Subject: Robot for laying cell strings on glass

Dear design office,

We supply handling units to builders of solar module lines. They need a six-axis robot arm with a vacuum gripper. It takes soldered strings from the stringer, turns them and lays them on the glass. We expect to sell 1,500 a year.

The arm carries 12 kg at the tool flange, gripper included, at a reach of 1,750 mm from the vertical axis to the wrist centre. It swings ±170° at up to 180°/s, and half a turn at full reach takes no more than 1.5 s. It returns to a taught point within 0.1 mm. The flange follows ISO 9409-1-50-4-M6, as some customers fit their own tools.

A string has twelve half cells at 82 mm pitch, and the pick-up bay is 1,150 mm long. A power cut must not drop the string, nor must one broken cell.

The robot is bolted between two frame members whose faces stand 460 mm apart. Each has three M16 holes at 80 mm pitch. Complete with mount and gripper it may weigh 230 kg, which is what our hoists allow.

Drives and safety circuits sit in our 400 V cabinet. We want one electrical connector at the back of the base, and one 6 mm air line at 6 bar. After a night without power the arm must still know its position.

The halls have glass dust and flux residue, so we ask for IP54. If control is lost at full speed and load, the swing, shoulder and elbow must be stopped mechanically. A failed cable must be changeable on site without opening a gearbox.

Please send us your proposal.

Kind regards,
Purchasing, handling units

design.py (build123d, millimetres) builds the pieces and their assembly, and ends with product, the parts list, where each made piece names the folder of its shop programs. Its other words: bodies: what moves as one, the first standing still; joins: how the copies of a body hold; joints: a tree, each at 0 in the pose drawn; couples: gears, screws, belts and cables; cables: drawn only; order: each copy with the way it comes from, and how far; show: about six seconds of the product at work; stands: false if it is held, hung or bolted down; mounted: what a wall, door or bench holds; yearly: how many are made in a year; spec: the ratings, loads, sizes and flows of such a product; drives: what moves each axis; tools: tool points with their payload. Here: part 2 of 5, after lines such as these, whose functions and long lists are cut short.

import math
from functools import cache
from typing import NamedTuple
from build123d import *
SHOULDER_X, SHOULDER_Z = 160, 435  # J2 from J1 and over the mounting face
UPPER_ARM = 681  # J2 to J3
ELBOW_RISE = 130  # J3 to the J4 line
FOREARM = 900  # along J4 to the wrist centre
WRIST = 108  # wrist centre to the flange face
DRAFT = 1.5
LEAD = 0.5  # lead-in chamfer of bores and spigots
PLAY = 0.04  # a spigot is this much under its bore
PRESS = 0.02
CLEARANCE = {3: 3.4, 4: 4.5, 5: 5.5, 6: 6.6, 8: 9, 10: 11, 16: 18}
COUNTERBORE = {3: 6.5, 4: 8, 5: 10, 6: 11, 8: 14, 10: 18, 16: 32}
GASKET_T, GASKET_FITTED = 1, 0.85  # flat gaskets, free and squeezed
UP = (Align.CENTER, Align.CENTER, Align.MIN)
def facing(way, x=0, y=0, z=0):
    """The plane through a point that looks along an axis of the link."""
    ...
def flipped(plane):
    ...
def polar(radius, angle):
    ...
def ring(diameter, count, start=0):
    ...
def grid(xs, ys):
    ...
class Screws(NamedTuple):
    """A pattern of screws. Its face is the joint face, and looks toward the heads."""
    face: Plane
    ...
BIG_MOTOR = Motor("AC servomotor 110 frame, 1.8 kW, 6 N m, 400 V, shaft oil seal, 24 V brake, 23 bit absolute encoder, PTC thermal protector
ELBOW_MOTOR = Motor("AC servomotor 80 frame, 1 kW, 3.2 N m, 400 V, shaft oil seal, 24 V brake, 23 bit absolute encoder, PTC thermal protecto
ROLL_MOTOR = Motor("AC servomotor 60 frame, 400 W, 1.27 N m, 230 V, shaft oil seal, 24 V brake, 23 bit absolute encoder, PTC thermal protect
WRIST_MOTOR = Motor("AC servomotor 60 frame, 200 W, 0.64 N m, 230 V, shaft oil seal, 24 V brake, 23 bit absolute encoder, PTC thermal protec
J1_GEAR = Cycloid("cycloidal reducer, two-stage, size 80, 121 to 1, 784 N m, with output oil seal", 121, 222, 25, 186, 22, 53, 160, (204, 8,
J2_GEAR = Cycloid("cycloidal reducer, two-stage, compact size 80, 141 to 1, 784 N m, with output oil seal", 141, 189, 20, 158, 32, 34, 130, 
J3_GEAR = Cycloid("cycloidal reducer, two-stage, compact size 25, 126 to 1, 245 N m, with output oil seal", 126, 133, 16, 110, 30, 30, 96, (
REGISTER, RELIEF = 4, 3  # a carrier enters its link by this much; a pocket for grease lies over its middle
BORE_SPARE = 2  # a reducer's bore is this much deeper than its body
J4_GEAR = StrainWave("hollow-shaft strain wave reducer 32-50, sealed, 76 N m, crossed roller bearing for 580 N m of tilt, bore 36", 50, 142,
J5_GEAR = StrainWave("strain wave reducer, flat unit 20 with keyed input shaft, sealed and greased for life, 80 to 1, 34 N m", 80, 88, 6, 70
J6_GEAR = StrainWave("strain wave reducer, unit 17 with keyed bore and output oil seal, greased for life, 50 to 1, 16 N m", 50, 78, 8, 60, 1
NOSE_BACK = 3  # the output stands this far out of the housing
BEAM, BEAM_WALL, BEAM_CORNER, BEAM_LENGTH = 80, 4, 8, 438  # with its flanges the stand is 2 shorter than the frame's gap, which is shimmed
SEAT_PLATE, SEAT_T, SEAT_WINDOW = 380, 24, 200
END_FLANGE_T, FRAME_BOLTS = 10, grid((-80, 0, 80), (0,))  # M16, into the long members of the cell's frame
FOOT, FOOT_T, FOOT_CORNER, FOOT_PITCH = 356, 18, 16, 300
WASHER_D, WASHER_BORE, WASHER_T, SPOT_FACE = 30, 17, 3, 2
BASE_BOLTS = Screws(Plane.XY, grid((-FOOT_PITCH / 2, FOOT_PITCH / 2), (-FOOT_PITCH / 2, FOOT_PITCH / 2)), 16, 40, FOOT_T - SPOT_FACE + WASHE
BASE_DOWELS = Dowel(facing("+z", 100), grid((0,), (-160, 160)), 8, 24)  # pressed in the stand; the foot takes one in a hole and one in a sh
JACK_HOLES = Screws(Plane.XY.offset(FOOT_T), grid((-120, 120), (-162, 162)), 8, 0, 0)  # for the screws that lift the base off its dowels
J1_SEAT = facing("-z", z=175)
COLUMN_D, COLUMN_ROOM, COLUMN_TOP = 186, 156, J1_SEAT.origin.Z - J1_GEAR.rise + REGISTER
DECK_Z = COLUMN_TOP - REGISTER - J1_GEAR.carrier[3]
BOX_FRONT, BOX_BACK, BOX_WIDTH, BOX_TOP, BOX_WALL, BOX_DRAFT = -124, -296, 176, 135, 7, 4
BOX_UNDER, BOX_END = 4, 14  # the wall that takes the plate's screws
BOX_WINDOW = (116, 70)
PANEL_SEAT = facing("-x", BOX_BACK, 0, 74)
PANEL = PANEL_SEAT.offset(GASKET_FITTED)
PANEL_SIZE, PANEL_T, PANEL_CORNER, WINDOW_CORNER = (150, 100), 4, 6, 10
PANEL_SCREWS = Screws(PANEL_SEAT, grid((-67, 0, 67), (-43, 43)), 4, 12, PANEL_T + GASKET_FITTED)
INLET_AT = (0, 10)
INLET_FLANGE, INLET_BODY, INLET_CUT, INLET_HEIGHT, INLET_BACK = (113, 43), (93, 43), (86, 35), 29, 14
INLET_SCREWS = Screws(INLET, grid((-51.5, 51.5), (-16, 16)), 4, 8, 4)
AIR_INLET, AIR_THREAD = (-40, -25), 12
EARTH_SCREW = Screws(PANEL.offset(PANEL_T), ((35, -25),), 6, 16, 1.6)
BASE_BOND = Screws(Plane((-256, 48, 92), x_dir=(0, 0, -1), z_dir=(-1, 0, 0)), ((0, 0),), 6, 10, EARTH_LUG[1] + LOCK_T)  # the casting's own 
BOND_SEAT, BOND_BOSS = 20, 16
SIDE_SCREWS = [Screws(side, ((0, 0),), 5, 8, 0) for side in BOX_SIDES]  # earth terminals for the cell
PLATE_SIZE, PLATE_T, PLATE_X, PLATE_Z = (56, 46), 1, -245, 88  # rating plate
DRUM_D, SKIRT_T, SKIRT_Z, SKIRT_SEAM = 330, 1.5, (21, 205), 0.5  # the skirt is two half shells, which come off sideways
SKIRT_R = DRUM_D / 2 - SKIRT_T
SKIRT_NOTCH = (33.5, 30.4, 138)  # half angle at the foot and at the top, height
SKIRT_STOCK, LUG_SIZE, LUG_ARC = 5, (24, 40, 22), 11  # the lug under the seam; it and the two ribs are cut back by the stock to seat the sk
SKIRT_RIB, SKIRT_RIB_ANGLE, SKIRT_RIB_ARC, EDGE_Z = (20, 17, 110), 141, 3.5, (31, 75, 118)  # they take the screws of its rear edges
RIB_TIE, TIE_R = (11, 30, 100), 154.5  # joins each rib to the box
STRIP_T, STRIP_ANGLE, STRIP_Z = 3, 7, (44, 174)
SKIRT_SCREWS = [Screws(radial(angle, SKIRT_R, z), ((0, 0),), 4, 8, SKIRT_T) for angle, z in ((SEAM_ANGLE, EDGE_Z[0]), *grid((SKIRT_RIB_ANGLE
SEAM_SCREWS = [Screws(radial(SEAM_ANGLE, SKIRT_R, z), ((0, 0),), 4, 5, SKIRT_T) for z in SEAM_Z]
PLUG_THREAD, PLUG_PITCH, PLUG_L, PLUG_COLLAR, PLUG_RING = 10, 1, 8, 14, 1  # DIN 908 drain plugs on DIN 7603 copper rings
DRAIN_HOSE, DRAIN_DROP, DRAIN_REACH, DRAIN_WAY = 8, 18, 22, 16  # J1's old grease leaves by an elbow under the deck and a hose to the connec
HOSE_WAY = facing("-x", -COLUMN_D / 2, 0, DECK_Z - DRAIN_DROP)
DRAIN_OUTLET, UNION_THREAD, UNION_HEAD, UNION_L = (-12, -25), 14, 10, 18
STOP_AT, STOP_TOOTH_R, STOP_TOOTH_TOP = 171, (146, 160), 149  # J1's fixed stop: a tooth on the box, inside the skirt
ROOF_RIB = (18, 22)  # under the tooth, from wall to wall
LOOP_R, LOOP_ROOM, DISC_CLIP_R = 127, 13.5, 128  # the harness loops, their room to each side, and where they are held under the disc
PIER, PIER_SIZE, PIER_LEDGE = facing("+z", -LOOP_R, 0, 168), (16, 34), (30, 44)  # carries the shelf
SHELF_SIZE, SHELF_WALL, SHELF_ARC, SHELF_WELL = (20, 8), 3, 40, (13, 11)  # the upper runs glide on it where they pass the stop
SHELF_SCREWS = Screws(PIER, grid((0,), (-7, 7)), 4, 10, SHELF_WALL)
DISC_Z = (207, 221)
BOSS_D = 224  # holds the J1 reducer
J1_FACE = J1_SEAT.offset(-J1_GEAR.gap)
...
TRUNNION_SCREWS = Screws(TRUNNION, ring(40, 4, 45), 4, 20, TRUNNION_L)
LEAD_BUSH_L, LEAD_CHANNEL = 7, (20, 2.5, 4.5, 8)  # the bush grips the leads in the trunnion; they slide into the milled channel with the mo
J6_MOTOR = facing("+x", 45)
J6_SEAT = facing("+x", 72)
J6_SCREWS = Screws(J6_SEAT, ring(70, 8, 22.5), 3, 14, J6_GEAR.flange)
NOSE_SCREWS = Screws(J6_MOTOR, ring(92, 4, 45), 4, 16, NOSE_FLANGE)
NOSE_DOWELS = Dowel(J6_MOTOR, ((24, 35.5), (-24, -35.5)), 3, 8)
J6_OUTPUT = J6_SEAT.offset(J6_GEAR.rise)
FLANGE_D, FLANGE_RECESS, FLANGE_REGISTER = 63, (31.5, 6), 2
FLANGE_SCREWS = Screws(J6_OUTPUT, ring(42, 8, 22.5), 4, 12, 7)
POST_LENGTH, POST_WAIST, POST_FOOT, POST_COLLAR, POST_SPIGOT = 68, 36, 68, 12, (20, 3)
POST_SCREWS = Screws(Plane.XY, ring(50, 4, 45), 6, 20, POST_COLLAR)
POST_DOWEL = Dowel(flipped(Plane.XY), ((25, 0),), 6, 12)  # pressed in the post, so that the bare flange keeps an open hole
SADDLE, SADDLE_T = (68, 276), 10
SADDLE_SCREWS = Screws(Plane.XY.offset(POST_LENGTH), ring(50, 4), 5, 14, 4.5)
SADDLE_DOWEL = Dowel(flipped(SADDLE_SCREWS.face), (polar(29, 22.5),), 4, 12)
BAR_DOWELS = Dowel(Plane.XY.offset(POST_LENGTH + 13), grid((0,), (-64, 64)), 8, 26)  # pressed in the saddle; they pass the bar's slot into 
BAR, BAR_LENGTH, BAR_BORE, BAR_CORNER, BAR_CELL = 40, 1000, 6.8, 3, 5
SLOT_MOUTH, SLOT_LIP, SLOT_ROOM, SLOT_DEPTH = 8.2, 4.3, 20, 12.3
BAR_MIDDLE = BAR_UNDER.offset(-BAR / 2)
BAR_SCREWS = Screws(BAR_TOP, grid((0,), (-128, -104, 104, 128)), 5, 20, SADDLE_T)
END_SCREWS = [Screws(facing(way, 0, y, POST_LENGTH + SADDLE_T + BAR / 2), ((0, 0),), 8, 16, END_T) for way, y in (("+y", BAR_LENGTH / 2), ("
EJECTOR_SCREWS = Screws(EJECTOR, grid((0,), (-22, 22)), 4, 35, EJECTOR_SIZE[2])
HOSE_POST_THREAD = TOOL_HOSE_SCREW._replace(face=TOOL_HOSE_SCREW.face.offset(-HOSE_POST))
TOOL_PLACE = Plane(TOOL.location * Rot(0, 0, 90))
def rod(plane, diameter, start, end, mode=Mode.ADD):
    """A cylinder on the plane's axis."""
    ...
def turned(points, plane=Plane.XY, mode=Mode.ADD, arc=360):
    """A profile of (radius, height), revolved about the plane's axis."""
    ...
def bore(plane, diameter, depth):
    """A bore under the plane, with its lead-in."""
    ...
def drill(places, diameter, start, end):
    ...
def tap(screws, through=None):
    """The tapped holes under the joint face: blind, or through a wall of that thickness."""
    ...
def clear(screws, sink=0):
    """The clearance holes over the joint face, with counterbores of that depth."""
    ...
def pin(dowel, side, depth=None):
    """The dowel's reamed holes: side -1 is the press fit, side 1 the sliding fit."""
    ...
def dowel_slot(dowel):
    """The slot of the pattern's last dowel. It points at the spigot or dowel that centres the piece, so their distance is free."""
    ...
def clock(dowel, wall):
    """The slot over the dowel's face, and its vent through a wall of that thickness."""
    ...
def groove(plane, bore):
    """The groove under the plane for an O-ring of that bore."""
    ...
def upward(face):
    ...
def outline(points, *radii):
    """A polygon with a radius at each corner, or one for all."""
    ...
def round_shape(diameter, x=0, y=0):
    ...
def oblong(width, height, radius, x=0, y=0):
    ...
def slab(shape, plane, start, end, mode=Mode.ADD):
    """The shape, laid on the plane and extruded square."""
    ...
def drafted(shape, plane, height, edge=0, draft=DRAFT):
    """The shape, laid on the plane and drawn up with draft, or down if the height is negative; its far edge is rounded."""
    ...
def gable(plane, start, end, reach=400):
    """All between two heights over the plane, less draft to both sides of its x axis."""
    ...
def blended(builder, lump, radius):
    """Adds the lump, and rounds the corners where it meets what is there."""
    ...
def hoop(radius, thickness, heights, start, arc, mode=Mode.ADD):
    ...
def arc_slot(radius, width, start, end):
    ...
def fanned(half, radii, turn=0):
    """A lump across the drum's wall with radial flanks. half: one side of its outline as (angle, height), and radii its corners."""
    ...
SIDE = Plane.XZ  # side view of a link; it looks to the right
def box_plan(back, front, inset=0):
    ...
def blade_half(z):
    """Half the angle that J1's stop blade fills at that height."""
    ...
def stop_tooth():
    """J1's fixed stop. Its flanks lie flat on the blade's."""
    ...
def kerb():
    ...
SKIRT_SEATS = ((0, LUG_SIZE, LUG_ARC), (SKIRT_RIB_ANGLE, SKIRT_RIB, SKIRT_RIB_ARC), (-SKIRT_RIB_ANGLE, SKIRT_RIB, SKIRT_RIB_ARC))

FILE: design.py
@cache
def base_outside():
    parting = Plane.XY.offset(FOOT_T)
    with BuildPart() as base:
        add(drafted(oblong(FOOT, FOOT, FOOT_CORNER), parting, -FOOT_T))
        blended(base, drafted(round_shape(COLUMN_D), parting, COLUMN_TOP - FOOT_T), 8)
        blended(base, kerb(), 3)
        add(drafted(box_plan(BOX_BACK - 30, BOX_FRONT), parting, BOX_TOP - FOOT_T, 8, BOX_DRAFT))
        add(drafted(box_plan(BOX_BACK - 30, BOX_FRONT), parting, BOX_UNDER - FOOT_T, 5, BOX_DRAFT))
        split(bisect_by=PANEL_SEAT, keep=Keep.BOTTOM)
        add(stop_tooth())
        roof, (reach, width) = Plane.XY.offset(BOX_TOP - BOX_WALL), PIER_LEDGE
        add(drafted(oblong(reach, width, 4, PIER.origin.X + PIER_SIZE[0] / 2 + 2 - reach / 2), roof, BOX_WALL))
        add(drafted(oblong(*PIER_SIZE, 4, PIER.origin.X), roof, PIER.origin.Z - roof.origin.Z))
        for angle, (depth, width, height), _ in SKIRT_SEATS:
            add(drafted(oblong(depth, width, 4, SKIRT_R + SKIRT_STOCK - depth / 2), parting.rotated((0, 0, angle)), height, 1))
        depth, width, height = RIB_TIE
        for side in (1, -1):
            add(drafted(oblong(depth, width, 4, TIE_R, side * width / 2), parting.rotated((0, 0, side * SKIRT_RIB_ANGLE)), height, 1))
    return base.part


@cache
def base_cores():
    """The column's room, and the tunnel from the connector to the harness loop."""
    with BuildPart() as column:
        add(drafted(round_shape(COLUMN_ROOM + 5), Plane.XY, DECK_Z - 2, 3))
    with BuildPart() as tunnel:
        add(drafted(box_plan(BOX_BACK + BOX_END, BOX_FRONT + 26, BOX_WALL), Plane.XY.offset(FOOT_T + BOX_WALL), BOX_TOP - FOOT_T - 2 * BOX_WALL, 5, BOX_DRAFT))
        slab(oblong(*BOX_WINDOW, WINDOW_CORNER), PANEL_SEAT, -30, 0)
        slab(oblong(BOX_TOP, BOND_BOSS, BOND_BOSS / 2 - 1, (BOND_BOSS - BOX_TOP) / 2), BASE_BOND.face, -BASE_BOND.drilled - 5, 2, Mode.SUBTRACT)
        width, depth = ROOF_RIB
        add(drafted(oblong(width, 2 * BOX_WIDTH, 4, -sum(STOP_TOOTH_R) / 2), Plane.XY.offset(BOX_TOP - BOX_WALL), -depth, 4), mode=Mode.SUBTRACT)
    return column.part, tunnel.part


@cache
def make_base():
    carrier, output = J1_GEAR.carrier_screws(J1_SEAT), J1_SEAT.offset(J1_GEAR.rise)
    with BuildPart() as base:
        add(base_outside())
        add(base_cores(), mode=Mode.SUBTRACT)
        for angle, (_, _, height), arc in SKIRT_SEATS:
            hoop(SKIRT_R, SKIRT_STOCK + 1, (SKIRT_Z[0] - 1, FOOT_T + height + 1), angle - arc, 2 * arc, Mode.SUBTRACT)
        bore(Plane.XY.offset(COLUMN_TOP), J1_GEAR.output, REGISTER)
        clear(carrier, 5)
        clock(J1_GEAR.carrier_dowel(J1_SEAT), carrier.grip + 3)
        drain(J1_GEAR, output)
        clear(BASE_BOLTS._replace(grip=FOOT_T - SPOT_FACE), 2)
        drill(BASE_DOWELS.feet()[:1], BASE_DOWELS.size + PRESS, -1, FOOT_T + 1)
        slab(dowel_slot(BASE_DOWELS), BASE_DOWELS.face, -1, FOOT_T + 1, Mode.SUBTRACT)
        tap(PANEL_SCREWS)
        tap(JACK_HOLES, FOOT_T + 1)
        for screws in (*LOOP_SCREWS, SHELF_SCREWS, BASE_BOND, *SKIRT_SCREWS):
            tap(screws)
        rod(BASE_BOND.face, BOND_SEAT, 0, 3, Mode.SUBTRACT)
        rod(HOSE_WAY, DRAIN_WAY, 2, -20, Mode.SUBTRACT)
        for screws in SIDE_SCREWS:
            tap(screws, BOX_WALL + 1)
    return base.part


def shelf_outside():
    width, height = SHELF_SIZE
    return drafted(arc_slot(LOOP_R, width, 180 - SHELF_ARC, 180 + SHELF_ARC), Plane.XY, height, 5)


def shelf_rooms():
    """The hollow under each wing, beyond the wells of the screws."""
    (width, height), middle = SHELF_SIZE, 2 * SHELF_SCREWS.spots[1][1] + SHELF_WELL[1] + 2 * SHELF_WALL
    with BuildPart() as rooms:
        add(drafted(arc_slot(LOOP_R, width - 2 * SHELF_WALL, 180 - SHELF_ARC, 180 + SHELF_ARC), Plane.XY, height - SHELF_WALL, 2))
        add(drafted(oblong(2 * width, middle, 2), facing("+z", -LOOP_R, 0, height), -height), mode=Mode.SUBTRACT)
    return rooms.solids()


@cache
def make_loop_shelf():
    """About J1's axis, with its underside on z = 0."""
    seats = [(PIER.origin.X, y) for _, y in SHELF_SCREWS.spots]
    with BuildPart() as shelf:
        add(shelf_outside())
        add(shelf_rooms(), mode=Mode.SUBTRACT)
        add([drafted(oblong(*SHELF_WELL, 2), facing("+z", *seat, SHELF_SIZE[1]), SHELF_WALL - SHELF_SIZE[1]) for seat in seats], mode=Mode.SUBTRACT)
        drill([Pos(seat) for seat in seats], CLEARANCE[SHELF_SCREWS.size], 0, SHELF_WALL)
    return shelf.part


def drain(gear, output):
    """The grease pocket over a reducer's carrier, which is cut with the register, and the spot-faced port of its drain plug."""
    web = gear.carrier[3]
    rod(output, gear.pocket, 0, RELIEF, Mode.SUBTRACT)
    rod(output, PLUG_THREAD, -1, web + 1, Mode.SUBTRACT)
    rod(output, COUNTERBORE[10], web, web + 8, Mode.SUBTRACT)


# ================================================================ turret
def leg_front(inset):
    return [(x - inset, z) for x, z in LEG_FRONT]


def tower_plan():
    """The round wall of the J1 motor, which flares into the web of the leg."""
    with BuildSketch() as plan:
        Circle(TOWER_D / 2)
        with Locations((0, LEG_WEB[0])):
            Rectangle(260, LEG_WEB[1] - LEG_WEB[0], align=Align.MIN)
        fillet([v for v in plan.vertices() if abs(math.hypot(v.X, v.Y) - TOWER_D / 2) < 0.01], FLARE)
    return plan.face()


def tower():
    (x0, z0), (x1, z1) = WING_SLOPE
    front = leg_front(LEG_RIM / 2)
    side = outline([(x0, front[0][1]), *front, (SHOULDER_X, z1), (x1, z1), (x0, z0)], 0, 0, LEG_BEND, 0, 0, 0, 0)
    with BuildPart() as flanks:
        add([drafted(side, SIDE, way * TOWER_D * 0.55) for way in (1, -1)])
    with BuildPart() as wall:
        slab(tower_plan(), Plane.XY, front[0][1], z1)
        add(flanks.part, mode=Mode.INTERSECT)
        room = outline([(LEG_WEB[0], RIGHT_WING_TOP), (LEG_WEB[0], z1 + 10), (-TOWER_D, z1 + 10), (-TOWER_D, RIGHT_WING_TOP - 12)], 14, 0, 0, 0)
        slab(room, Plane.YZ, -TOWER_D, 260, Mode.SUBTRACT)  # the upper arm swings back over the right wing
        add(drafted(outline([*SWING_LINE, (SWING_LINE[1][0], z1), (SWING_LINE[0][0], z1)]), SIDE.offset(TOWER_D / 2 + 1), -TOWER_D / 2 - 1 - SWING_SIDE), mode=Mode.SUBTRACT)
    return wall.part


@cache
def turret_outside():
    level, ring_at = Plane.XY, (SHOULDER_X, SHOULDER_Z)
    with BuildPart() as turret:
        rod(level.rotated((0, 0, 180)), DRUM_D, *DISC_Z)
        add(gable(level, DISC_Z[0] - 30, DISC_Z[1]), mode=Mode.INTERSECT)
        blended(turret, tower(), FOOT_BLEND)
        rod(level, BOSS_D, J1_SEAT.origin.Z, DISC_Z[0])
        rim = outline([*leg_front(0), *leg_front(LEG_RIM)[::-1]], 0, LEG_BEND, 0, 0, LEG_BEND + LEG_RIM, 0)
        add([drafted(rim, SIDE, -y, 3) for y in LEG_Y])
        for x, width, top in (NOSE_LUG, TAIL_LUG):
            lug = oblong(LUG_LENGTH, top - DISC_Z[0] - 1, 2, x - math.copysign(LUG_LENGTH / 2, x), (top + DISC_Z[0] + 1) / 2)
            add([drafted(lug, SIDE, side * width / 2, 1) for side in (1, -1)])
        add([drafted(outline(LEG_TOE, 3), SIDE, side * (NOSE_LUG[1] / 2 - 2), 2) for side in (1, -1)])
        for x in RIB_X:
            left, right, foot, top = x - RIB_WIDTH / 2, x + RIB_WIDTH / 2, DISC_Z[0] + 2, DISC_Z[1] + RIB_HEIGHT
            rib = outline([(left, foot), (right, foot), (right, top), (left, top)], 0, 0, 7, 7)
            add([drafted(rib, SIDE, side * RIB_END) for side in (1, -1)])
        add(drafted(round_shape(RING_D, *ring_at), SIDE, -J2_SEAT.origin.Y))
        with BuildPart(mode=Mode.PRIVATE) as cheek:
            add(drafted(round_shape(RING_D, *ring_at), SIDE, -RING_LIP, 4))
            add(drafted(round_shape(RING_D - 2 * LIP_WIDTH, *ring_at), SIDE.offset(-RING_LIP), RING_LIP - RING_FACE, 3, 15), mode=Mode.SUBTRACT)
            add(drafted(oblong(RING_NOTCH[0], 2 * LIP_WIDTH, 2, SHOULDER_X, SHOULDER_Z + RING_D / 2 + 2), SIDE.offset(-RING_LIP), RING_NOTCH[1], draft=10), mode=Mode.SUBTRACT)
        add(cheek.part)
        size, face = BIG_MOTOR.frame + 6, SIDE.offset(1 - RING_FACE)
        add(drafted(oblong(size, size, 12, *ring_at), face, RING_FACE - 1 - J2_FACE.origin.Y))
        add(drafted(oblong(20, 36, 6, SHOULDER_X, J2_NIPPLE.origin.Z + 6), face, RING_FACE - 1 - J2_NIPPLE.origin.Y))
        add(drafted(round_shape(J2_STOP_BOSS, J2_STOP.origin.X, J2_STOP.origin.Z), SIDE, -J2_STOP.origin.Y))
        wall = SIDE.offset(8 - TOWER_D / 2)
        add(drafted(oblong(*WALL_POCKET, 7, J1_NIPPLE.origin.X, J1_NIPPLE.origin.Z), SIDE.offset(-TOWER_D / 2 - 2), TOWER_D / 2 + 2 - J1_NIPPLE.origin.Y, 2, 10), mode=Mode.SUBTRACT)
        (x, y, z), (width, height) = REAR_BUFFER.face.origin, REAR_BOSS
        add(drafted(oblong(width, height, 3, x, z + 3 - height / 2), SIDE.offset(TOWER_ROOM / 2 - 2), width / 2 - y - TOWER_ROOM / 2 + 2, 2))
        (x, z0), (_, z1) = [(foot.position.X, foot.position.Z) for foot in BATTERY_SCREWS.feet()]
        add(drafted(oblong(22, abs(z1 - z0) + 22, 10, x, (z0 + z1) / 2), wall, TOWER_D / 2 - 8 - BATTERY.origin.Y))
    return turret.part


@cache
def turret_cores(stock=3):
    """The rooms of the J1 drive and of its motor, and the slot in the front of the leg."""
    seat, face = J1_SEAT.origin.Z, J1_FACE.origin.Z
    with BuildPart() as motor_room:
        turned([(MOTOR_PAD / 2, face), (MOTOR_PAD / 2, face - PAD_RISE), (MOTOR_ROOM / 2, face - PAD_RISE), (MOTOR_ROOM / 2, face + 190), (0, face + 190), (0, face)])
        slab(outline([(RING_BACK, face + 45), (MOTOR_ROOM / 2 + 4, face + 16), (120, face + 16), (120, face + 200), (RING_BACK, face + 200)]), SIDE, -100, 100, Mode.SUBTRACT)
    with BuildPart() as swing:
        deep = seat + J1_GEAR.depth + BORE_SPARE - stock
        turned([(0, seat), (J1_GEAR.body / 2 - stock, seat), (J1_GEAR.body / 2 - stock, deep), (TOWER_ROOM / 2, deep), (TOWER_ROOM / 2, face - TOWER_DECK - 10), (TOWER_ROOM / 2 - 10, face - TOWER_DECK),
                (BIG_MOTOR.pilot / 2 - stock, face - TOWER_DECK), (BIG_MOTOR.pilot / 2 - stock, face), (0, face)])
    with BuildPart() as slot:
        slab(oblong(*LEG_SLOT_SIZE, 7), LEG_SLOT, 0, LEG_SLOT_SIZE[1])
    return swing.part, motor_room.part, slot.part


def drive_bores(gear, seat):
    """The seats of a cycloidal reducer and of its motor, in line."""
    bore(seat, gear.body, gear.depth + BORE_SPARE)
    tap(gear.case_screws(seat))
    face = seat.offset(-gear.gap)
    bore(flipped(face), gear.motor.pilot, min(gear.gap - gear.depth, TOWER_DECK + 4))
    tap(gear.motor.screws(face))


def stud_hole(plane, size, length):
    return Screws(plane, ((0, 0),), size, length, 0)


def harness_slot(side):
    return arc_slot(SLOT_R, SLOT_WIDTH, *sorted(side * angle for angle in SLOT_ANGLES))


@cache
def make_turret():
    with BuildPart() as turret:
        add(turret_outside())
        add(turret_cores(), mode=Mode.SUBTRACT)
        drive_bores(J1_GEAR, J1_SEAT)
        drive_bores(J2_GEAR, J2_SEAT)
        for side in (1, -1):
            slab(harness_slot(side), Plane.XY, DISC_Z[0] - 1, TAIL_LUG[2] + 1, Mode.SUBTRACT)
        for screws in (TURRET_SPLIT_SCREWS, TAIL_SCREW, GUIDE_SCREWS, REAR_BUFFER, CHEEK_HOLES):
            tap(screws)
        for screws in (*DISC_SCREWS, BLADE_SCREWS):
            tap(screws, DISC_Z[1] - DISC_Z[0])
        tap(BATTERY_SCREWS, 20)
        bore(J2_STOP, J2_PIN_D[0], J2_PIN_SEAT)
        rod(REAR_BUFFER.face, REAR_BULGE, 0, REAR_BUFFER_SIZE[1], Mode.SUBTRACT)
        pin(STOP_PIN, -1)
        drill(EYE_HOLES.feet(), EYE_SEAT, 0, RIB_HEIGHT)
        tap(EYE_HOLES, EYE_HOLES.face.origin.Z - DISC_Z[0] + 1)
        for nipple, wall in zip((J1_NIPPLE, J2_NIPPLE), NIPPLE_WALLS):
            tap(stud_hole(nipple, NIPPLE_THREAD, 0), wall)
    return turret.part


def blade_outline():
    """One side of the blade as (angle, height), and the radii of its corners."""
    tip, root = BLADE_Z
    return [(blade_half(tip), tip), (blade_half(root), root), (BLADE_ARC, root), (BLADE_ARC, DISC_Z[0] + 1)], (1, BLADE_BLEND, 0, 0)


@cache
def make_stop_blade():
    with BuildPart() as blade:
        hoop(BLADE_R - BLADE_T / 2, BLADE_T, (BLADE_Z[0] - 1, DISC_Z[0]), -BLADE_ARC - 1, 2 * BLADE_ARC + 2)
        add(fanned(*blade_outline()), mode=Mode.INTERSECT)
        clear(BLADE_SCREWS)
        pin(STOP_PIN, 1)
    return blade.part


@cache
def make_loop_guide():
    with BuildPart() as guide:
        hoop(GUIDE_R, GUIDE_T, GUIDE_Z, -GUIDE_ARC, 2 * GUIDE_ARC)
    return guide.part


@cache
def make_edge_strip():
    """One length of U profile along the guide's lower edge, mitred up both its ends as far as the flanges."""
    low, top = GUIDE_Z[0], GUIDE_Z[1] - GUIDE_FLANGE[1]
    outer, inner = (GUIDE_ARC + math.degrees(way / GUIDE_R) for way in (EDGING_WALL, -EDGING_GRIP))
    guide = make_loop_guide()
    with BuildPart() as strip:
        hoop(GUIDE_R - EDGING_WALL, GUIDE_T + 2 * EDGING_WALL, (low - EDGING_WALL, top), -outer, 2 * outer)
        fillet(strip.edges() - strip.edges().group_by(Axis.Z)[-1], EDGING_NOSE)
        hoop(LOOP_R, 2 * LOOP_ROOM, (low + EDGING_GRIP, top), -inner, 2 * inner, Mode.SUBTRACT)
        add(guide, mode=Mode.SUBTRACT)
        upper_edges = strip.faces().filter_by(lambda face: face.normal_at().Z > 0.9 and face.center().Z > low + 1).edges()
        chamfer(upper_edges.filter_by(lambda edge: guide.is_inside(edge @ 0.5)), EDGING_LEAD)
        hoop(GUIDE_R + GUIDE_T, BLADE_T, BLADE_Z, -EDGING_NOTCH, 2 * EDGING_NOTCH, Mode.SUBTRACT)
    return strip.part


@cache
def make_guide_flange():
    """The left one, about its middle plane; the right one is the same, turned over."""
    (width, thickness), (start, end) = GUIDE_FLANGE, GUIDE_FLANGE_ARC
    with BuildPart() as flange:
        hoop(GUIDE_R + GUIDE_T, width, (-thickness / 2, thickness / 2), start, end - start)
        with Locations(*GUIDE_SCREWS.spots[:2]):
            Hole(CLEARANCE[GUIDE_SCREWS.size] / 2)
    return flange.part


def j2_pin_line():
    """From the cushion's end to the seat's, as (radius, height)."""
    (shank, end), (low, high) = J2_PIN_D, J2_PIN_CONE
    return [(end / 2 - 1, J2_PIN_L), (end / 2, J2_PIN_L - 1), (end / 2, high), (shank / 2 + PRESS, low), (shank / 2 + PRESS, 2 - J2_PIN_SEAT), (shank / 2 - LEAD, -J2_PIN_SEAT)]


@cache
def make_j2_stop_pin():
    with BuildPart() as stop:
        turned([(0, J2_PIN_L), *j2_pin_line(), (0, -J2_PIN_SEAT)])
        tap(J2_BUFFER_SCREW.seen_from(J2_STOP))
    return stop.part


# ================================================================ upper arm
def arm_line(inset=0):
    """Side outline: two hubs, joined by flanks that bend in at the knee."""
    foot, head, waist = ARM_FOOT - inset, ARM_HEAD - inset, ARM_WAIST - inset
    with BuildSketch() as side:
        with BuildLine():
            lean = math.degrees(math.acos(foot / math.hypot(waist, ARM_KNEE)))
            a = polar(foot, math.degrees(math.atan2(ARM_KNEE, waist)) - lean)
            lean = math.degrees(math.acos(head / math.hypot(waist, UPPER_ARM - ARM_KNEE)))
            b = Vector(0, UPPER_ARM) + polar(head, math.degrees(math.atan2(ARM_KNEE - UPPER_ARM, waist)) + lean)
            for sign in (1, -1):
                FilletPolyline((sign * a[0], a[1]), (sign * waist, ARM_KNEE), (sign * b.X, b.Y), radius=1500)
            ThreePointArc(a, (0, -foot), (-a[0], a[1]))
            ThreePointArc(b, (0, UPPER_ARM + head), (-b.X, b.Y))
        make_face()
    return upward(side.face())


def arm_shell(inset, edge):
    parting = SIDE.offset(-ARM_PARTING)
    slope = Plane((0, ARM_OUTER[0] + inset, 0), x_dir=(1, 0, 0), z_dir=(0, -UPPER_ARM, ARM_OUTER[1] - ARM_OUTER[0]))
    with BuildPart() as shell:
        add(drafted(arm_line(inset), parting, 70))
        split(bisect_by=slope, keep=Keep.BOTTOM)
        fillet(shell.faces().filter_by(slope).edges(), edge)
        add(drafted(arm_line(inset), parting, ARM_PARTING - ARM_INNER + inset, edge * 0.7))
    return shell.part


@cache
def upper_arm_outside():
    inner = SIDE.offset(-ARM_INNER + 2)
    with BuildPart() as arm:
        add(arm_shell(0, ARM_EDGE))
        for diameter, z in zip(HUB_D, (0, UPPER_ARM)):
            blended(arm, drafted(round_shape(diameter, 0, z), inner, ARM_INNER - 2 - ARM_HUB, draft=5), 2.5)
        for z in CLAMP_Z + SPARE_Z:
            blended(arm, drafted(oblong(*PAD_SIZE, 7, 0, z), SIDE.offset(-arm_pad(z).origin.Y - 6), 6, draft=10), 2)
        for x, z, width, height in INNER_PADS:
            add(drafted(oblong(width, height, 5, x, z), inner, -5, draft=10))
        for seat in J3_BUFFERS:
            add(drafted(round_shape(BUFFER_D, seat.origin.X, seat.origin.Z), inner, ARM_INNER - 2 - seat.origin.Y, draft=10))
    return arm.part


def recess_lines():
    """The keyhole at the shoulder and the drop at the elbow, which let the harness in and out."""
    low, high, span = NOTCH_WIDTH / 2 + 6, RECESS_D[1] / 2, UPPER_ARM - NOTCH_Z[1] - NOTCH_WIDTH / 2 - 6
    angle = -math.degrees(math.asin((high - low) / span))
    (ax, az), (bx, bz) = polar(low, angle), polar(high, angle)
    with BuildSketch() as drop:
        with BuildLine():
            for sign in (1, -1):
                Line((sign * ax, UPPER_ARM - span + az), (sign * bx, UPPER_ARM + bz))
            ThreePointArc((ax, UPPER_ARM - span + az), (0, NOTCH_Z[1]), (-ax, UPPER_ARM - span + az))
            ThreePointArc((bx, UPPER_ARM + bz), (0, UPPER_ARM + high), (-bx, UPPER_ARM + bz))
        make_face()
    return round_shape(RECESS_D[0]), oblong(NOTCH_WIDTH, NOTCH_Z[0], 10, 0, NOTCH_Z[0] / 2), upward(drop.face())

@cache
def upper_arm_core():
    mouth = SIDE.offset(150)
    with BuildPart() as core:
        add(arm_shell(ARM_WALL, 6))
        slab(oblong(200, ROOM_Z[1] - ROOM_Z[0], 10, 0, sum(ROOM_Z) / 2), SIDE, 0, 200, Mode.INTERSECT)
        width, depth = BUFFER_BOSS
        for seat in J3_BUFFERS:
            add(drafted(oblong(width, width, 14, math.copysign(width / 5, seat.origin.X), -width / 5), seat, -depth, 3), mode=Mode.SUBTRACT)
        for shape in recess_lines():
            add(drafted(shape, mouth, -RECESS_FLOOR - 150, 4))
        add(drafted(round_shape(BOND_BOSS), ARM_BOND.face.offset(-3), 5, draft=10), mode=Mode.SUBTRACT)
        for z in WINDOW_Z:
            rod(facing("+y", 0, ARM_INNER, z), WINDOW_D, -ARM_WALL - 2, 0)
    return core.part


@cache
def make_upper_arm():
    with BuildPart() as arm:
        add(upper_arm_outside())
        add(upper_arm_core(), mode=Mode.SUBTRACT)
        for gear, seat in ((J2_GEAR, ARM_J2), (J3_GEAR, ARM_J3)):
            screws = gear.carrier_screws(seat)
            bore(flipped(screws.face.offset(-REGISTER)), gear.output, REGISTER)
            clear(screws, 12)
            clock(gear.carrier_dowel(seat), screws.grip + 8)
            drain(gear, screws.face)
        for screws in CLAMP_SCREWS:
            tap(screws, 12)
        for seat, screw in zip(J3_BUFFERS, J3_BUFFER_SCREWS):
            rod(seat, BUFFER_CORE + PRESS, 1, -BUFFER_SINK, Mode.SUBTRACT)
            tap(screw, BUFFER_BOSS[1] - BUFFER_SINK + 1)
        rod(ARM_BOND.face, BOND_SEAT, 0, 3, Mode.SUBTRACT)
        tap(ARM_BOND)
        tap(spare_holes(), 12)
    return arm.part


def spare_holes():
    x, z, _, height = INNER_PADS[0]
    return Screws(facing("+y", x, ARM_INNER + 3, z), grid((0,), (-height / 4, height / 4)), 6, 10, 0)


# ================================================================ elbow housing
ALONG_BARREL = Plane((0, 0, ELBOW_RISE), x_dir=(0, 0, 1), z_dir=(1, 0, 0))


def gear_bulge():
    """The side case of the J4 pinion."""
    back, _, z = J4_FACE.origin
    half, top = BULGE / 2, BRACKET.origin.Y
    lean = top * math.tan(math.radians(DRAFT))
    with BuildPart() as bulge:
        slab(outline([(0, z - half - lean), (top, z - half), (top, z + half), (0, z + half + lean)], 0, 9, 9, 0), Plane.YZ, back, BULGE_FRONT + 5)
        split(bisect_by=Plane((BULGE_FRONT, top, 0), z_dir=(top, lean, 0)), keep=Keep.BOTTOM)
        fillet(bulge.faces().sort_by(Axis.X)[-1].edges().filter_by(lambda edge: edge.center().Y > 1), 5)
    return bulge.part


def haunch_line():
    """Its two ends are radial to J3, so that each meets a buffer square; its top sweeps up into the barrel's back."""
    (front, rear), top, throat = [math.tan(math.radians(angle)) for angle in STOP_ANGLES], NECK_TOP - 1, BARREL_BACK + 3
    corners = [(0, 0), (HAUNCH_FRONT, HAUNCH_FRONT * front), (HAUNCH_FRONT, ELBOW_RISE), (throat, ELBOW_RISE), (throat, top - 7), (top / rear, top)]
    with BuildSketch() as haunch:
        add(outline(corners, 0, HAUNCH_BLEND, 0, 0, HAUNCH_BLEND, 4))
        Circle(STOP_INSIDE, mode=Mode.SUBTRACT)
    return upward(haunch.face())


@cache
def elbow_outside():
    front, back = J4_SEAT.origin.X, J4_FACE.origin.X
    with BuildPart() as barrel:
        spun([(BARREL_BACK, 0), (BARREL_BACK + 2, BARREL_D / 2), (front, BARREL_D / 2), (front, 0)], 0, 12, 0, 0)
    with BuildPart() as elbow:
        neck = outline(NECK, 0, 70, 0, 0, 40, 0)
        add([drafted(neck, SIDE, -y, 4) for y in NECK_Y])
        blended(elbow, Pos(0, 0, ELBOW_RISE) * Rot(90, 0, 0) * barrel.part, 4)
        blended(elbow, drafted(round_shape(KNUCKLE_D), SIDE, -J3_SEAT.origin.Y) + drafted(round_shape(KNUCKLE_D), SIDE, -KNUCKLE_FACE, 5), 2.5)
        add([drafted(haunch_line(), SIDE, -y, 2) for y in HAUNCH_Y])
        size, face = ELBOW_MOTOR.frame + 4, SIDE.offset(1 - KNUCKLE_FACE)
        add(drafted(oblong(size, size, 9), face, KNUCKLE_FACE - 1 - J3_FACE.origin.Y))
        add(drafted(oblong(18, 24, 8, 0, J3_NIPPLE.origin.Z + 3), face, KNUCKLE_FACE - 1 - J3_NIPPLE.origin.Y))
        add(gear_bulge())
        rod(ALONG_BARREL, SEAL_BOSS, back, BARREL_BACK + 4)
        for mark in MARKS:
            add(drafted(oblong(MARK_SIZE[0] + 2, MARK_SIZE[1] + 4, 4, mark.origin.X, ELBOW_RISE), SIDE.offset(-mark.origin.Y * 0.85), -mark.origin.Y * 0.15))
        for pad, (length, width), foot in ((VALVE, VALVE_PAD, 20), (ELBOW_SPLIT, SPLIT_SIZE[:2], 12)):
            x, y, z = pad.origin
            block = outline([(x - length / 2, z - foot), (x + length / 2, z - foot), (x + length / 2, z + 3), (x - length / 2, z + 3)])
            add([drafted(block, SIDE, side * width / 2 - y).split(pad, Keep.BOTTOM) for side in (1, -1)])
    return elbow.part


@cache
def make_elbow_housing():
    with BuildPart() as elbow:
        add(elbow_outside())
        drive_bores(J3_GEAR, J3_SEAT)
        bore(J4_SEAT, J4_GEAR.body, J4_SEAT.origin.X - GEAR_FLOOR)
        tap(J4_SCREWS)
        bore(flipped(J4_FACE), ROLL_MOTOR.pilot, PINION_ROOM)
        tap(ROLL_MOTOR.screws(J4_FACE))
        back = facing("-x", J4_FACE.origin.X, 0, ELBOW_RISE)
        bore(back, SEAL_D, SEAL_DEPTH)
        rod(back, SLEEVE_D + 2, -20, 0, Mode.SUBTRACT)
        for screws in (ELBOW_SPLIT_SCREWS, VALVE_SCREWS, BRACKET_SCREWS, *MARK_SCREWS):
            tap(screws)
        for nipple in (J3_NIPPLE, J4_NIPPLE):
            tap(stud_hole(nipple, NIPPLE_THREAD, 0), 28)
        rod(J4_DRAIN.face, COUNTERBORE[PLUG_THREAD], 0, 4, Mode.SUBTRACT)
        tap(J4_DRAIN, (BARREL_D - J4_GEAR.body) / 2)
    return elbow.part


# ================================================================ forearm tube
ALONG = Plane((0, 0, 0), x_dir=(0, 1, 0), z_dir=(1, 0, 0))


def spun(points, *radii, mode=Mode.ADD):
    """A profile of (x, radius) with rounded corners, revolved about x."""
    revolve(outline(points, *radii), Axis.X, mode=mode)


@cache
def tube_outside():
    root, tip = TUBE_ROOT.origin.X, TUBE_TIP.origin.X
    with BuildPart() as tube:
        spun([(root, 0), (root, TUBE_LINE[0][1]), *TUBE_LINE, (tip, TUBE_LINE[-1][1]), (tip, 0)], 0, 0, 60, 600, 500, 40, 6, 0, 0)
        for x in HOSE_BOSSES:
            blended(tube, drafted(round_shape(HOSE_BOSS_D + 3, x), Plane.XY.offset(HOSE_BOSS_TOP - 16), 16, draft=5), 3)
    return tube.part


@cache
def tube_core():
    root, tip = TUBE_ROOT.origin.X, TUBE_TIP.origin.X
    (x1, _), (x2, r2) = TUBE_LINE[2:4]
    with BuildPart() as core:
        spun([(root, 0), (root, TUBE_ROOM), (x1 + 20, TUBE_ROOM + 1), (x2 - 20, r2 - TUBE_WALL - 1), (x2 + 10, TUBE_WAY / 2), (tip + TUBE_SPIGOT[1], TUBE_WAY / 2), (tip + TUBE_SPIGOT[1], 0)])
    return core.part


def root_pockets(side):
    """The floors of the pair of pockets on that side; each has its origin under the seat of its screw, and x along the screw."""
    across, up = sorted(abs(v) for v in ROOT_SCREWS.spots[0])
    return [Plane(Rot(side, 0, 0) * Pos(ROOT_SCREWS.seats()[0].position.X, sign * across, up - DRIVER_D / 2)) for sign in (1, -1)]


def tip_pockets(side):
    return [Plane(seat * Pos(-DRIVER_D / 2, 0, 0) * Rot(0, 90, 0) * Rot(0, 0, 180)) for seat in TIP_SCREWS[POCKET_SIDES.index(side)].seats()]


@cache
def make_forearm_tube():
    with BuildPart() as tube:
        add(tube_outside())
        spigot(TUBE_TIP, *TUBE_SPIGOT)
        add(tube_core(), mode=Mode.SUBTRACT)
        bore(flipped(TUBE_ROOT), ADAPTER_SPIGOT[0], ADAPTER_SPIGOT[1] + 1)
        for screws in (ROOT_SCREWS, *TIP_SCREWS):
            clear(screws)
        for pockets, (width, length) in ((root_pockets, ROOT_POCKET), (tip_pockets, TIP_POCKET)):
            for floor in [floor for side in POCKET_SIDES for floor in pockets(side)]:
                slab(oblong(length, width, POCKET_R, length / 2), floor, 0, 40, Mode.SUBTRACT)
        pin(ROOT_DOWEL, 1)
        pin(TIP_DOWEL, 1)
        for screws in HOSE_SCREWS:
            tap(screws, 20)
    return tube.part


def spigot(plane, diameter, height):
    radius = (diameter - PLAY) / 2
    turned([(0, 0), (radius, 0), (radius, height - LEAD), (radius - LEAD, height), (0, height)], plane)


# ================================================================ wrist fork and covers
def fork_line(inset=0, run_out=0):
    """Side outline of the fork and its covers, about the wrist centre; the fork's own runs out into its neck."""
    back, taper, radius, tail = FORK_BACK - FOREARM + inset, FORK_TAPER - FOREARM, FORK_R - inset, FORK_TAIL - inset
    with BuildSketch() as side:
        with BuildLine():
            end = (back - run_out, tail - run_out * (radius - tail) / (taper - back))
            half = FilletPolyline((0, radius), (taper, radius), end, (end[0], 0), radius=16 - inset)
            mirror(half, Plane.XZ)
            ThreePointArc((0, radius), (radius, 0), (0, -radius))
        make_face()
    return upward(side.face())


@cache
def fork_outside(half=FORK_HALF):
    neck, radius, flare = TUBE_TIP.origin.X, TUBE_LINE[-1][1], 32
    with BuildPart() as fork:
        slab(fork_line(run_out=50), facing("-y", FOREARM), -half, half)
        spun([(neck, 0), (neck, radius - 1), (FORK_BACK - 19, radius - 1), (FORK_BACK - 19 + flare, radius + flare), (FOREARM + 60, radius + flare), (FOREARM + 60, 0)], 0, 0, 12, 0, 0, 0, mode=Mode.INTERSECT)
        spun([(neck, 0), (neck, radius), (neck + 16, radius), (FORK_BACK + 34, FORK_TAIL - 1), (FORK_BACK + 34, 0)], 0, 0, 80, 0, 0)
        slot = oblong(200, 2 * SLOT_HALF + 3, 12, SLOT_BACK + 100 - 1.5)
        add([drafted(slot, Plane.XY.offset(side * 57), -side * 57) for side in (1, -1)], mode=Mode.SUBTRACT)
        relief = oblong(*NOSE_WAY[:2], 12, NOSE_WAY_X)
        add([drafted(relief, Plane.XY.offset(side * FORK_R), -side * NOSE_WAY[2], draft=NOSE_WAY_DRAFT) for side in (1, -1)], mode=Mode.SUBTRACT)
    return fork.part


@cache
def fork_core():
    neck, bay = TUBE_TIP.origin.X, J5_MOTOR.origin.X
    with BuildPart() as core:
        slab(oblong(*MOTOR_BAY, 6, bay), SIDE, -FORK_HALF, FORK_HALF)
        slab(oblong(2 * (bay - CABLE_BAY[0]) - 40, CABLE_BAY[1], 8, bay - 20), SIDE, -FORK_HALF, FORK_HALF)
        spun([(neck, 0), (neck, NECK_BORE / 2), (bay, NECK_BORE / 2), (bay, 0)])
    return core.part


@cache
def make_wrist_fork():
    with BuildPart() as fork:
        add(fork_outside())
        add(fork_core(), mode=Mode.SUBTRACT)
        bore(flipped(TUBE_TIP), TUBE_SPIGOT[0], TUBE_SPIGOT[1] + 1)
        pin(TIP_DOWEL, -1)
        rod(J5_SEAT, J5_GEAR.outer + 2, 0, J5_GEAR.flange, Mode.SUBTRACT)
        bore(J5_SCREWS.face, J5_GEAR.body, 12)
        tap(J5_SCREWS, 12)
        bore(facing("-y", FOREARM, -FORK_HALF), BEARING_OD, 18)
        for screws in (*TIP_SCREWS, PLATE_SCREWS, *LEAD_SOCKET_SCREWS, LEAD_CLIP_SCREW, FORK_HOSE_SCREW):
            tap(screws)
        tap(FORK_BOND, FORK_HALF - SLOT_HALF + 1)
        for screws in COVER_SCREWS:
            tap(screws._replace(spots=COVER_SPOTS[:4]))
            tap(screws._replace(spots=COVER_SPOTS[4:]), 18)
    return fork.part


def cover_body(inset):
    back = FORK_BACK - FOREARM
    ramp = Plane((back, 0, COVER_RAMP[1]), x_dir=(0, 1, 0), z_dir=(COVER_RAMP[1] - COVER_HEIGHT, 0, COVER_RAMP[0])).offset(-inset)
    with BuildPart() as body:
        add(drafted(fork_line(inset), Plane.XY, COVER_HEIGHT - inset, draft=COVER_DRAFT))
        split(bisect_by=ramp, keep=Keep.BOTTOM)
        crease = body.faces().filter_by(ramp).edges().sort_by(Axis.Z)[-1]
        fillet(crease, 20 - inset)
        crown = [face for face in body.faces() if face.normal_at().Z > 0.5]
        rim = [edge for face in crown for edge in face.edges() if sum(edge in other.edges() for other in crown) == 1]
        fillet(rim, COVER_EDGE - inset)
    return body.part


@cache
def make_wrist_cover():
    seat = COVER_SCREWS[0].grip - GASKET_FITTED
    with BuildPart() as room:
        add(cover_body(COVER_WALL))
        for k, (x, y) in enumerate(COVER_SPOTS):  # each boss runs into the nearest wall
            with BuildSketch(mode=Mode.PRIVATE) as boss, Locations(Pos(x, y) * Rot(0, 0, 180 if k < 2 else math.copysign(90, y)) * Pos(COVER_BOSS, 0)):
                SlotCenterToCenter(2 * COVER_BOSS, COVER_BOSS)
            extrude(boss.face(), COVER_HEIGHT, taper=-2.5, mode=Mode.SUBTRACT)
    with BuildPart() as cover:
        add(cover_body(0))
        add(room.part, mode=Mode.SUBTRACT)
        with Locations(*[(x, y, seat) for x, y in COVER_SPOTS]):
            Cone(COUNTERBORE[4] / 2, COUNTERBORE[4] / 2 + 0.9, COVER_HEIGHT, align=UP, mode=Mode.SUBTRACT)
        with Locations(*COVER_SPOTS):
            Cone(CLEARANCE[4] / 2, CLEARANCE[4] / 2 + 0.25, seat, align=UP, mode=Mode.SUBTRACT)
    return cover.part


# ================================================================ tilting body and wrist nose
def tilt_section():
    """A rounded square whose top and bottom lean in from the middle."""
    half = TILT_SIZE / 2
    side = half * (1 - math.tan(math.radians(DRAFT)))
    return outline([(half, side), (0, half), (-half, side), (-half, -side), (0, -half), (half, -side)], *(TILT_CORNER, 0, TILT_CORNER) * 2)


@cache
def tilt_outside():
    side = oblong(200, TILT_SIZE, TILT_CORNER + 2, TILT_BACK + 100)
    with BuildPart() as body:
        add([drafted(side, SIDE, way * TILT_SIZE / 2, TILT_CORNER) for way in (1, -1)])
        split(bisect_by=J6_MOTOR, keep=Keep.BOTTOM)
        add([drafted(round_shape(CHEEK_D), SIDE.offset(way * 30), way * (CHEEK_Y - 30)) for way in (1, -1)])
    return body.part


@cache
def tilt_core():
    with BuildPart() as core:
        slab(oblong(TILT_ROOM, TILT_ROOM, ROOM_CORNER), ALONG, TILT_BACK + TILT_WALL, J6_MOTOR.origin.X)
        fillet(core.faces().sort_by(Axis.X)[0].edges(), 3)
    return core.part


def lead_channel():
    width, depth, corner, _ = LEAD_CHANNEL
    return oblong(width, width, corner, width / 2 - TILT_ROOM / 2 - depth)


@cache
def make_tilting_body():
    with BuildPart() as body:
        add(tilt_outside())
        add(tilt_core(), mode=Mode.SUBTRACT)
        slab(lead_channel(), ALONG, LEAD_CHANNEL[3], J6_MOTOR.origin.X, Mode.SUBTRACT)
        tap(NOSE_SCREWS)
        pin(NOSE_DOWELS, -1)
        bore(facing("+y", y=CHEEK_Y), J5_GEAR.output, CHEEK_Y - J5_OUTPUT.origin.Y)
        clear(TILT_SCREWS, 2 * CHEEK_Y)  # the counterbores run on through the far wall, for the driver
        rod(J5_OUTPUT, BORING_WAY, 0, 10, Mode.SUBTRACT)
        bore(TRUNNION, TRUNNION_SPIGOT[0], 10)
        tap(TRUNNION_SCREWS, 10)
    return body.part


@cache
def make_wrist_nose():
    radius, seat = NOSE_D / 2, Plane.XY.offset(J6_SEAT.origin.X - J6_MOTOR.origin.X)
    with BuildPart() as nose:
        slab(tilt_section(), Plane.XY, 0, NOSE_FLANGE)
        turned([(0, NOSE_FLANGE), (radius - 6, NOSE_FLANGE), (radius, NOSE_FLANGE + NOSE_CONE), (radius, NOSE_LENGTH - 2), (radius - 2, NOSE_LENGTH), (0, NOSE_LENGTH)])
        rod(seat, J6_GEAR.outer + 2, 0, NOSE_LENGTH, Mode.SUBTRACT)
        bore(seat, J6_GEAR.body, J6_GEAR.depth + BORE_SPARE)
        bore(flipped(Plane.XY), WRIST_MOTOR.pilot, 20)
        tap(J6_SCREWS.seen_from(J6_MOTOR))
        tap(WRIST_MOTOR.screws(Plane.XY))
        clear(NOSE_SCREWS.seen_from(J6_MOTOR), NOSE_LENGTH)
        pin(NOSE_DOWELS.seen_from(J6_MOTOR), 1)
    return nose.part


# ================================================================ turned pieces
def tooth_ring(teeth):
    """An involute spur gear of 20 degrees with a tooth on +x."""
    pitch = MODULE * teeth / 2
    base, root, tip = pitch * math.cos(math.radians(20)), pitch - 1.25 * MODULE, pitch + MODULE

    def involute(radius):
        angle = math.acos(base / radius)
        return math.degrees(math.tan(angle) - angle)

    def flank(middle, way):
        half = math.degrees((math.pi * MODULE / 2 - BACKLASH) / (2 * pitch)) + involute(pitch)
        return [polar(radius, middle + way * (half - involute(radius))) for radius in (root, pitch, tip)]

    with BuildSketch() as gear:
        with BuildLine():
            for k in range(teeth):
                rising, falling, following = flank(360 * k / teeth, -1), flank(360 * k / teeth, 1), flank(360 * (k + 1) / teeth, -1)
                ThreePointArc(*rising)
                RadiusArc(rising[2], falling[2], -tip)
                ThreePointArc(*falling[::-1])
                RadiusArc(falling[0], following[0], -root)
        make_face()
    return upward(gear.face())


def key_top(motor):
    return motor.shaft / 2 + round(0.4 * motor.key, 1)


def keyed_bore(motor, start, end):
    """The bore and the DIN 6885 keyway for a motor's shaft; the key lies on +x."""
    rod(Plane.XY, motor.shaft, start, end, Mode.SUBTRACT)
    with Locations((0, 0, start)):
        Box(key_top(motor) + 0.3, motor.key, end - start, align=(Align.MIN, Align.CENTER, Align.MIN), mode=Mode.SUBTRACT)


@cache
def make_j4_wheel():
    screws = WHEEL_SCREWS._replace(face=Plane.XY)
    with BuildPart() as wheel:
        slab(tooth_ring(WHEEL_TEETH), Plane.XY, -WHEEL_RECESS, TOOTH_WIDTH - WHEEL_RECESS)
        bore(facing("-z", z=-WHEEL_RECESS), J4_GEAR.hub, WHEEL_RECESS)
        rod(Plane.XY, WHEEL_WELL, screws.grip, TOOTH_WIDTH, Mode.SUBTRACT)
        rod(Plane.XY, WHEEL_BORE, 0, TOOTH_WIDTH, Mode.SUBTRACT)
        clear(screws)
    return wheel.part


SET_SEAT = facing("+x", key_top(ROLL_MOTOR) + SET_SCREW[1], 0, PINION_START + PINION_HUB[1] / 2)


@cache
def make_j4_pinion():
    shoulder = PINION_START + PINION_HUB[1]
    with BuildPart() as pinion:
        slab(tooth_ring(PINION_TEETH), Plane.XY, shoulder, shoulder + TOOTH_WIDTH)
        turned([(0, PINION_START), (PINION_HUB[0] / 2 - LEAD, PINION_START), (PINION_HUB[0] / 2, PINION_START + LEAD), (PINION_HUB[0] / 2, shoulder), (0, shoulder)])
        bore(facing("-z", z=PINION_START), ROLL_MOTOR.shaft, 2)
        keyed_bore(ROLL_MOTOR, PINION_START, shoulder + TOOTH_WIDTH)
        rod(SET_SEAT, SET_SCREW[0], 1, -SET_SCREW[1], Mode.SUBTRACT)
    return pinion.part


@cache
def make_j4_adapter():
    radius, skirt, floor = BARREL_D / 2, J4_GEAR.body / 2 + 3, 1 - NOSE_BACK
    with BuildPart() as adapter:
        turned([(0, floor), (skirt, floor), (skirt, -ADAPTER_SKIRT), (radius - 1, -ADAPTER_SKIRT), (radius, 1 - ADAPTER_SKIRT), (radius, ADAPTER_T - ADAPTER_CONE), (TUBE_LINE[0][1], ADAPTER_T), (0, ADAPTER_T)])
        spigot(Plane.XY.offset(ADAPTER_T), *ADAPTER_SPIGOT)
        bore(facing("-z", z=floor), J4_GEAR.output, -floor)
        bore(Plane.XY.offset(ADAPTER_T + ADAPTER_SPIGOT[1]), SLEEVE_D, 20)
        clear(ADAPTER_SCREWS.seen_from(J4_OUTPUT), 8)
        tap(ROOT_SCREWS.seen_from(J4_OUTPUT), ADAPTER_T - floor)
        tap(SLEEVE_SCREWS.seen_from(J4_OUTPUT))
        groove(Plane.XY.offset(ADAPTER_T + ADAPTER_SPIGOT[1]), SLEEVE_SEAL)
        pin(ROOT_DOWEL.seen_from(J4_OUTPUT), -1)
    return adapter.part


@cache
def make_cable_sleeve():
    radius, inside, (flange, top) = (SLEEVE_D - PLAY) / 2, SLEEVE_BORE / 2, SLEEVE_FLANGE
    with BuildPart() as sleeve:
        turned([(inside, top - 1), (inside + 1, top), (flange / 2, top), (flange / 2, 0), (radius, 0), (radius, 2 - SLEEVE_LENGTH), (radius - 0.8, -SLEEVE_LENGTH),
                (inside + LEAD, -SLEEVE_LENGTH), (inside, LEAD - SLEEVE_LENGTH)])
        clear(SLEEVE_SCREWS.seen_from(SLEEVE_FACE))
    return sleeve.part


@cache
def make_trunnion():
    seat, (shoulder, step), (flange, rim) = (BEARING_D + PRESS) / 2, TRUNNION_SHOULDER, TRUNNION_FLANGE
    with BuildPart() as trunnion:
        turned([(0, 0), (flange / 2, 0), (flange / 2, rim), (shoulder / 2, rim), (shoulder / 2, step), (seat, step), (seat, TRUNNION_L - 1), (seat - 1, TRUNNION_L), (0, TRUNNION_L)])
        spigot(flipped(Plane.XY), *TRUNNION_SPIGOT)
        bore(Plane.XY.offset(TRUNNION_L), TRUNNION_BORE, TRUNNION_L + TRUNNION_SPIGOT[1])
        clear(TRUNNION_SCREWS.seen_from(TRUNNION))
    return trunnion.part


@cache
def make_tool_flange():
    radius, back = FLANGE_D / 2, J6_OUTPUT.origin.X - FLANGE_REGISTER - WRIST
    with BuildPart() as flange:
        turned([(0, 0), (radius - 1, 0), (radius, -1), (radius, back), (0, back)])
        bore(Plane.XY, *FLANGE_RECESS)
        bore(facing("-z", z=back), J6_GEAR.output, FLANGE_REGISTER)
        clear(FLANGE_SCREWS.seen_from(TOOL_PLACE), 6)
        tap(POST_SCREWS, -back)
        pin(POST_DOWEL, +1)
    return flange.part


@cache
def make_tool_post():
    collar, waist, foot, under = FLANGE_D / 2, POST_WAIST / 2, POST_FOOT / 2, POST_LENGTH - POST_COLLAR
    with BuildPart() as post:
        turned([(0, 0), (collar, 0), (collar, POST_COLLAR), (waist, POST_COLLAR), (waist, under), (foot, under), (foot, POST_LENGTH), (0, POST_LENGTH)])
        spigot(flipped(Plane.XY), FLANGE_RECESS[0], FLANGE_RECESS[1] - 1)
        spigot(Plane.XY.offset(POST_LENGTH), *POST_SPIGOT)
        clear(POST_SCREWS)
        drill(POST_SCREWS.feet(), COUNTERBORE[POST_SCREWS.size], under, POST_LENGTH)  # screws and driver pass the foot
        tap(SADDLE_SCREWS, POST_COLLAR)
        pin(POST_DOWEL, -1)
        pin(SADDLE_DOWEL, 1)
    return post.part


# ================================================================ stand, bar and saddle
@cache
def make_stand_beam():
    with BuildPart() as beam:
        with BuildSketch(Plane.XZ):
            RectangleRounded(BEAM, BEAM, BEAM_CORNER)
            RectangleRounded(BEAM - 2 * BEAM_WALL, BEAM - 2 * BEAM_WALL, BEAM_CORNER - BEAM_WALL, mode=Mode.SUBTRACT)
        extrude(amount=BEAM_LENGTH / 2, both=True)
    return beam.part


@cache
def make_stand_flange():
    with BuildPart() as flange:
        slab(oblong(SEAT_PLATE, BEAM, BEAM_CORNER), Plane.XY, 0, END_FLANGE_T)
        with Locations(*FRAME_BOLTS):
            Hole(CLEARANCE[BASE_BOLTS.size] / 2)
    return flange.part


@cache
def make_seat_plate():
    with BuildPart() as plate:
        slab(oblong(SEAT_PLATE, SEAT_PLATE, FOOT_CORNER), Plane.XY, -SEAT_T, 0)
        rod(Plane.XY, SEAT_WINDOW, 0, -SEAT_T, Mode.SUBTRACT)
        tap(BASE_BOLTS, SEAT_T)
        pin(BASE_DOWELS, -1, SEAT_T)
    return plate.part


def bar_slot():
    """One of the four slots of a 40 x 40 slot 8 profile, from the face at +y."""
    face, floor = BAR / 2, BAR / 2 - SLOT_DEPTH
    half = [(SLOT_MOUTH / 2, face), (SLOT_MOUTH / 2, face - SLOT_LIP), (SLOT_ROOM / 2, face - SLOT_LIP), (SLOT_ROOM / 2, floor + 5), (SLOT_ROOM / 2 - 5, floor)]
    return half + [(-x, y) for x, y in half[::-1]]


BAR_CELLS = ring(math.sqrt(2) * (BAR - BAR_CELL - 5), 4, 45)


@cache
def make_bar():
    pins, depth = BAR_DOWELS.seen_from(BAR_MIDDLE), BAR_MIDDLE.origin.Z - BAR_DOWELS.face.origin.Z
    with BuildPart() as bar:
        with BuildSketch(Plane.XZ):
            RectangleRounded(BAR, BAR, BAR_CORNER)
            with PolarLocations(0, 4):
                add(outline(bar_slot()), mode=Mode.SUBTRACT)
            with Locations(*BAR_CELLS):
                Rectangle(BAR_CELL, BAR_CELL, mode=Mode.SUBTRACT)
            Circle(BAR_BORE / 2, mode=Mode.SUBTRACT)
        extrude(amount=BAR_LENGTH / 2, both=True)
        for screws in END_SCREWS:
            tap(screws.seen_from(BAR_MIDDLE))
        drill(pins.feet()[:1], pins.size + PRESS, 0, depth)
        slab(dowel_slot(pins), pins.face, 0, depth, Mode.SUBTRACT)
    return bar.part

@cache
def make_saddle():
    with BuildPart() as saddle:
        slab(oblong(*SADDLE, 8), Plane.XY, POST_LENGTH, POST_LENGTH + SADDLE_T)
        bore(facing("-z", z=POST_LENGTH), POST_SPIGOT[0], SADDLE_T)
        clear(SADDLE_SCREWS, SADDLE_T)
        clear(BAR_SCREWS)
        tap(EJECTOR_SCREWS, SADDLE_T)
        tap(HOSE_POST_THREAD, SADDLE_T)
        pin(SADDLE_DOWEL, -1, SADDLE_T)
        pin(BAR_DOWELS, -1, BAR_DOWELS.length / 2)
    return saddle.part


# ================================================================ sheet pieces
def bent(corners, thickness):
    """The section of a strip along its middle line; each bend has an inside radius of one thickness."""
    with BuildSketch() as section:
        with BuildLine():
            FilletPolyline(*corners, radius=1.5 * thickness)
            offset(amount=thickness / 2, kind=Kind.INTERSECTION, side=Side.LEFT)
        make_face()
        with BuildLine():
            FilletPolyline(*corners, radius=1.5 * thickness)
            offset(amount=thickness / 2, kind=Kind.INTERSECTION, side=Side.RIGHT)
        make_face()
    return upward(section.face())


def skirt_holes(side):
    return [screws for screws in SKIRT_SCREWS + SEAM_SCREWS if screws.face.origin.Y * side > 0]


def half_skirt(side):
    """From the seam to the middle of the arch over the box; side 1 is the left half."""
    gap, (foot, top, height) = math.degrees(SKIRT_SEAM / SKIRT_R), SKIRT_NOTCH
    with BuildPart() as skirt:
        hoop(SKIRT_R, SKIRT_T, SKIRT_Z, gap / 2 + 90 * (side - 1), 180 - gap)
        add(fanned([(foot, SKIRT_Z[0]), (top, height)], (0, 0), 180), mode=Mode.SUBTRACT)
        for screws in skirt_holes(side):
            clear(screws)
    return skirt.part


@cache
def make_skirt():
    return half_skirt(1)


@cache
def make_right_skirt():
    return half_skirt(-1)


@cache
def make_seam_strip():
    with BuildPart() as strip:
        hoop(SKIRT_R - STRIP_T, STRIP_T, STRIP_Z, -STRIP_ANGLE, 2 * STRIP_ANGLE)
        for screws in SEAM_SCREWS:
            tap(screws, STRIP_T + 1)
    return strip.part


@cache
def make_connector_plate():
    top = Plane.XY.offset(PANEL_T)
    with BuildPart() as plate:
        slab(oblong(*PANEL_SIZE, PANEL_CORNER), Plane.XY, 0, PANEL_T)
        slab(oblong(*INLET_CUT, 3, *INLET_AT), Plane.XY, 0, PANEL_T, Mode.SUBTRACT)
        clear(PANEL_SCREWS.seen_from(PANEL))
        for screws in (INLET_SCREWS.seen_from(PANEL), EARTH_SCREW.seen_from(PANEL), Screws(top, (AIR_INLET,), AIR_THREAD, 0, 0), Screws(top, (DRAIN_OUTLET,), UNION_THREAD, 0, 0)):
            tap(screws, PANEL_T)
    return plate.part


@cache
def make_plate_gasket():
    with BuildPart() as gasket:
        with BuildSketch():
            RectangleRounded(*PANEL_SIZE, PANEL_CORNER)
            RectangleRounded(*BOX_WINDOW, WINDOW_CORNER, mode=Mode.SUBTRACT)
            with Locations(*PANEL_SCREWS.spots):
                Circle(CLEARANCE[PANEL_SCREWS.size] / 2, mode=Mode.SUBTRACT)
        extrude(amount=GASKET_T)
    return gasket.part


@cache
def make_rating_plate():
    with BuildPart() as plate:
        slab(oblong(*PLATE_SIZE, 3), Plane.XY, 0, PLATE_T)
    return plate.part


@cache
def make_battery_plate():
    top = Plane.XY.offset(BATTERY_T)
    with BuildPart() as plate:
        slab(oblong(BATTERY_PLATE, BATTERY_PLATE, BATTERY_CORNER), Plane.XY, 0, BATTERY_T)
        clear(BATTERY_SCREWS.seen_from(BATTERY))
        for screws in (BOARD_SCREWS, LID_SCREWS):
            tap(screws._replace(face=top), BATTERY_T)
    return plate.part


@cache
def make_battery_wall():
    """In the plate's frame: it stands on the plate, and holds the gland."""
    with BuildPart() as wall:
        slab(oblong(BATTERY_SIZE, BATTERY_SIZE, BATTERY_CORNER), Plane.XY, BATTERY_T, BATTERY_T + LID_POST)
        slab(oblong(BATTERY_ROOM, BATTERY_ROOM, BATTERY_CORNER - BATTERY_T), Plane.XY, BATTERY_T, BATTERY_T + LID_POST, Mode.SUBTRACT)
        rod(GLAND, GLAND_D, 0, -BATTERY_T, Mode.SUBTRACT)
    return wall.part
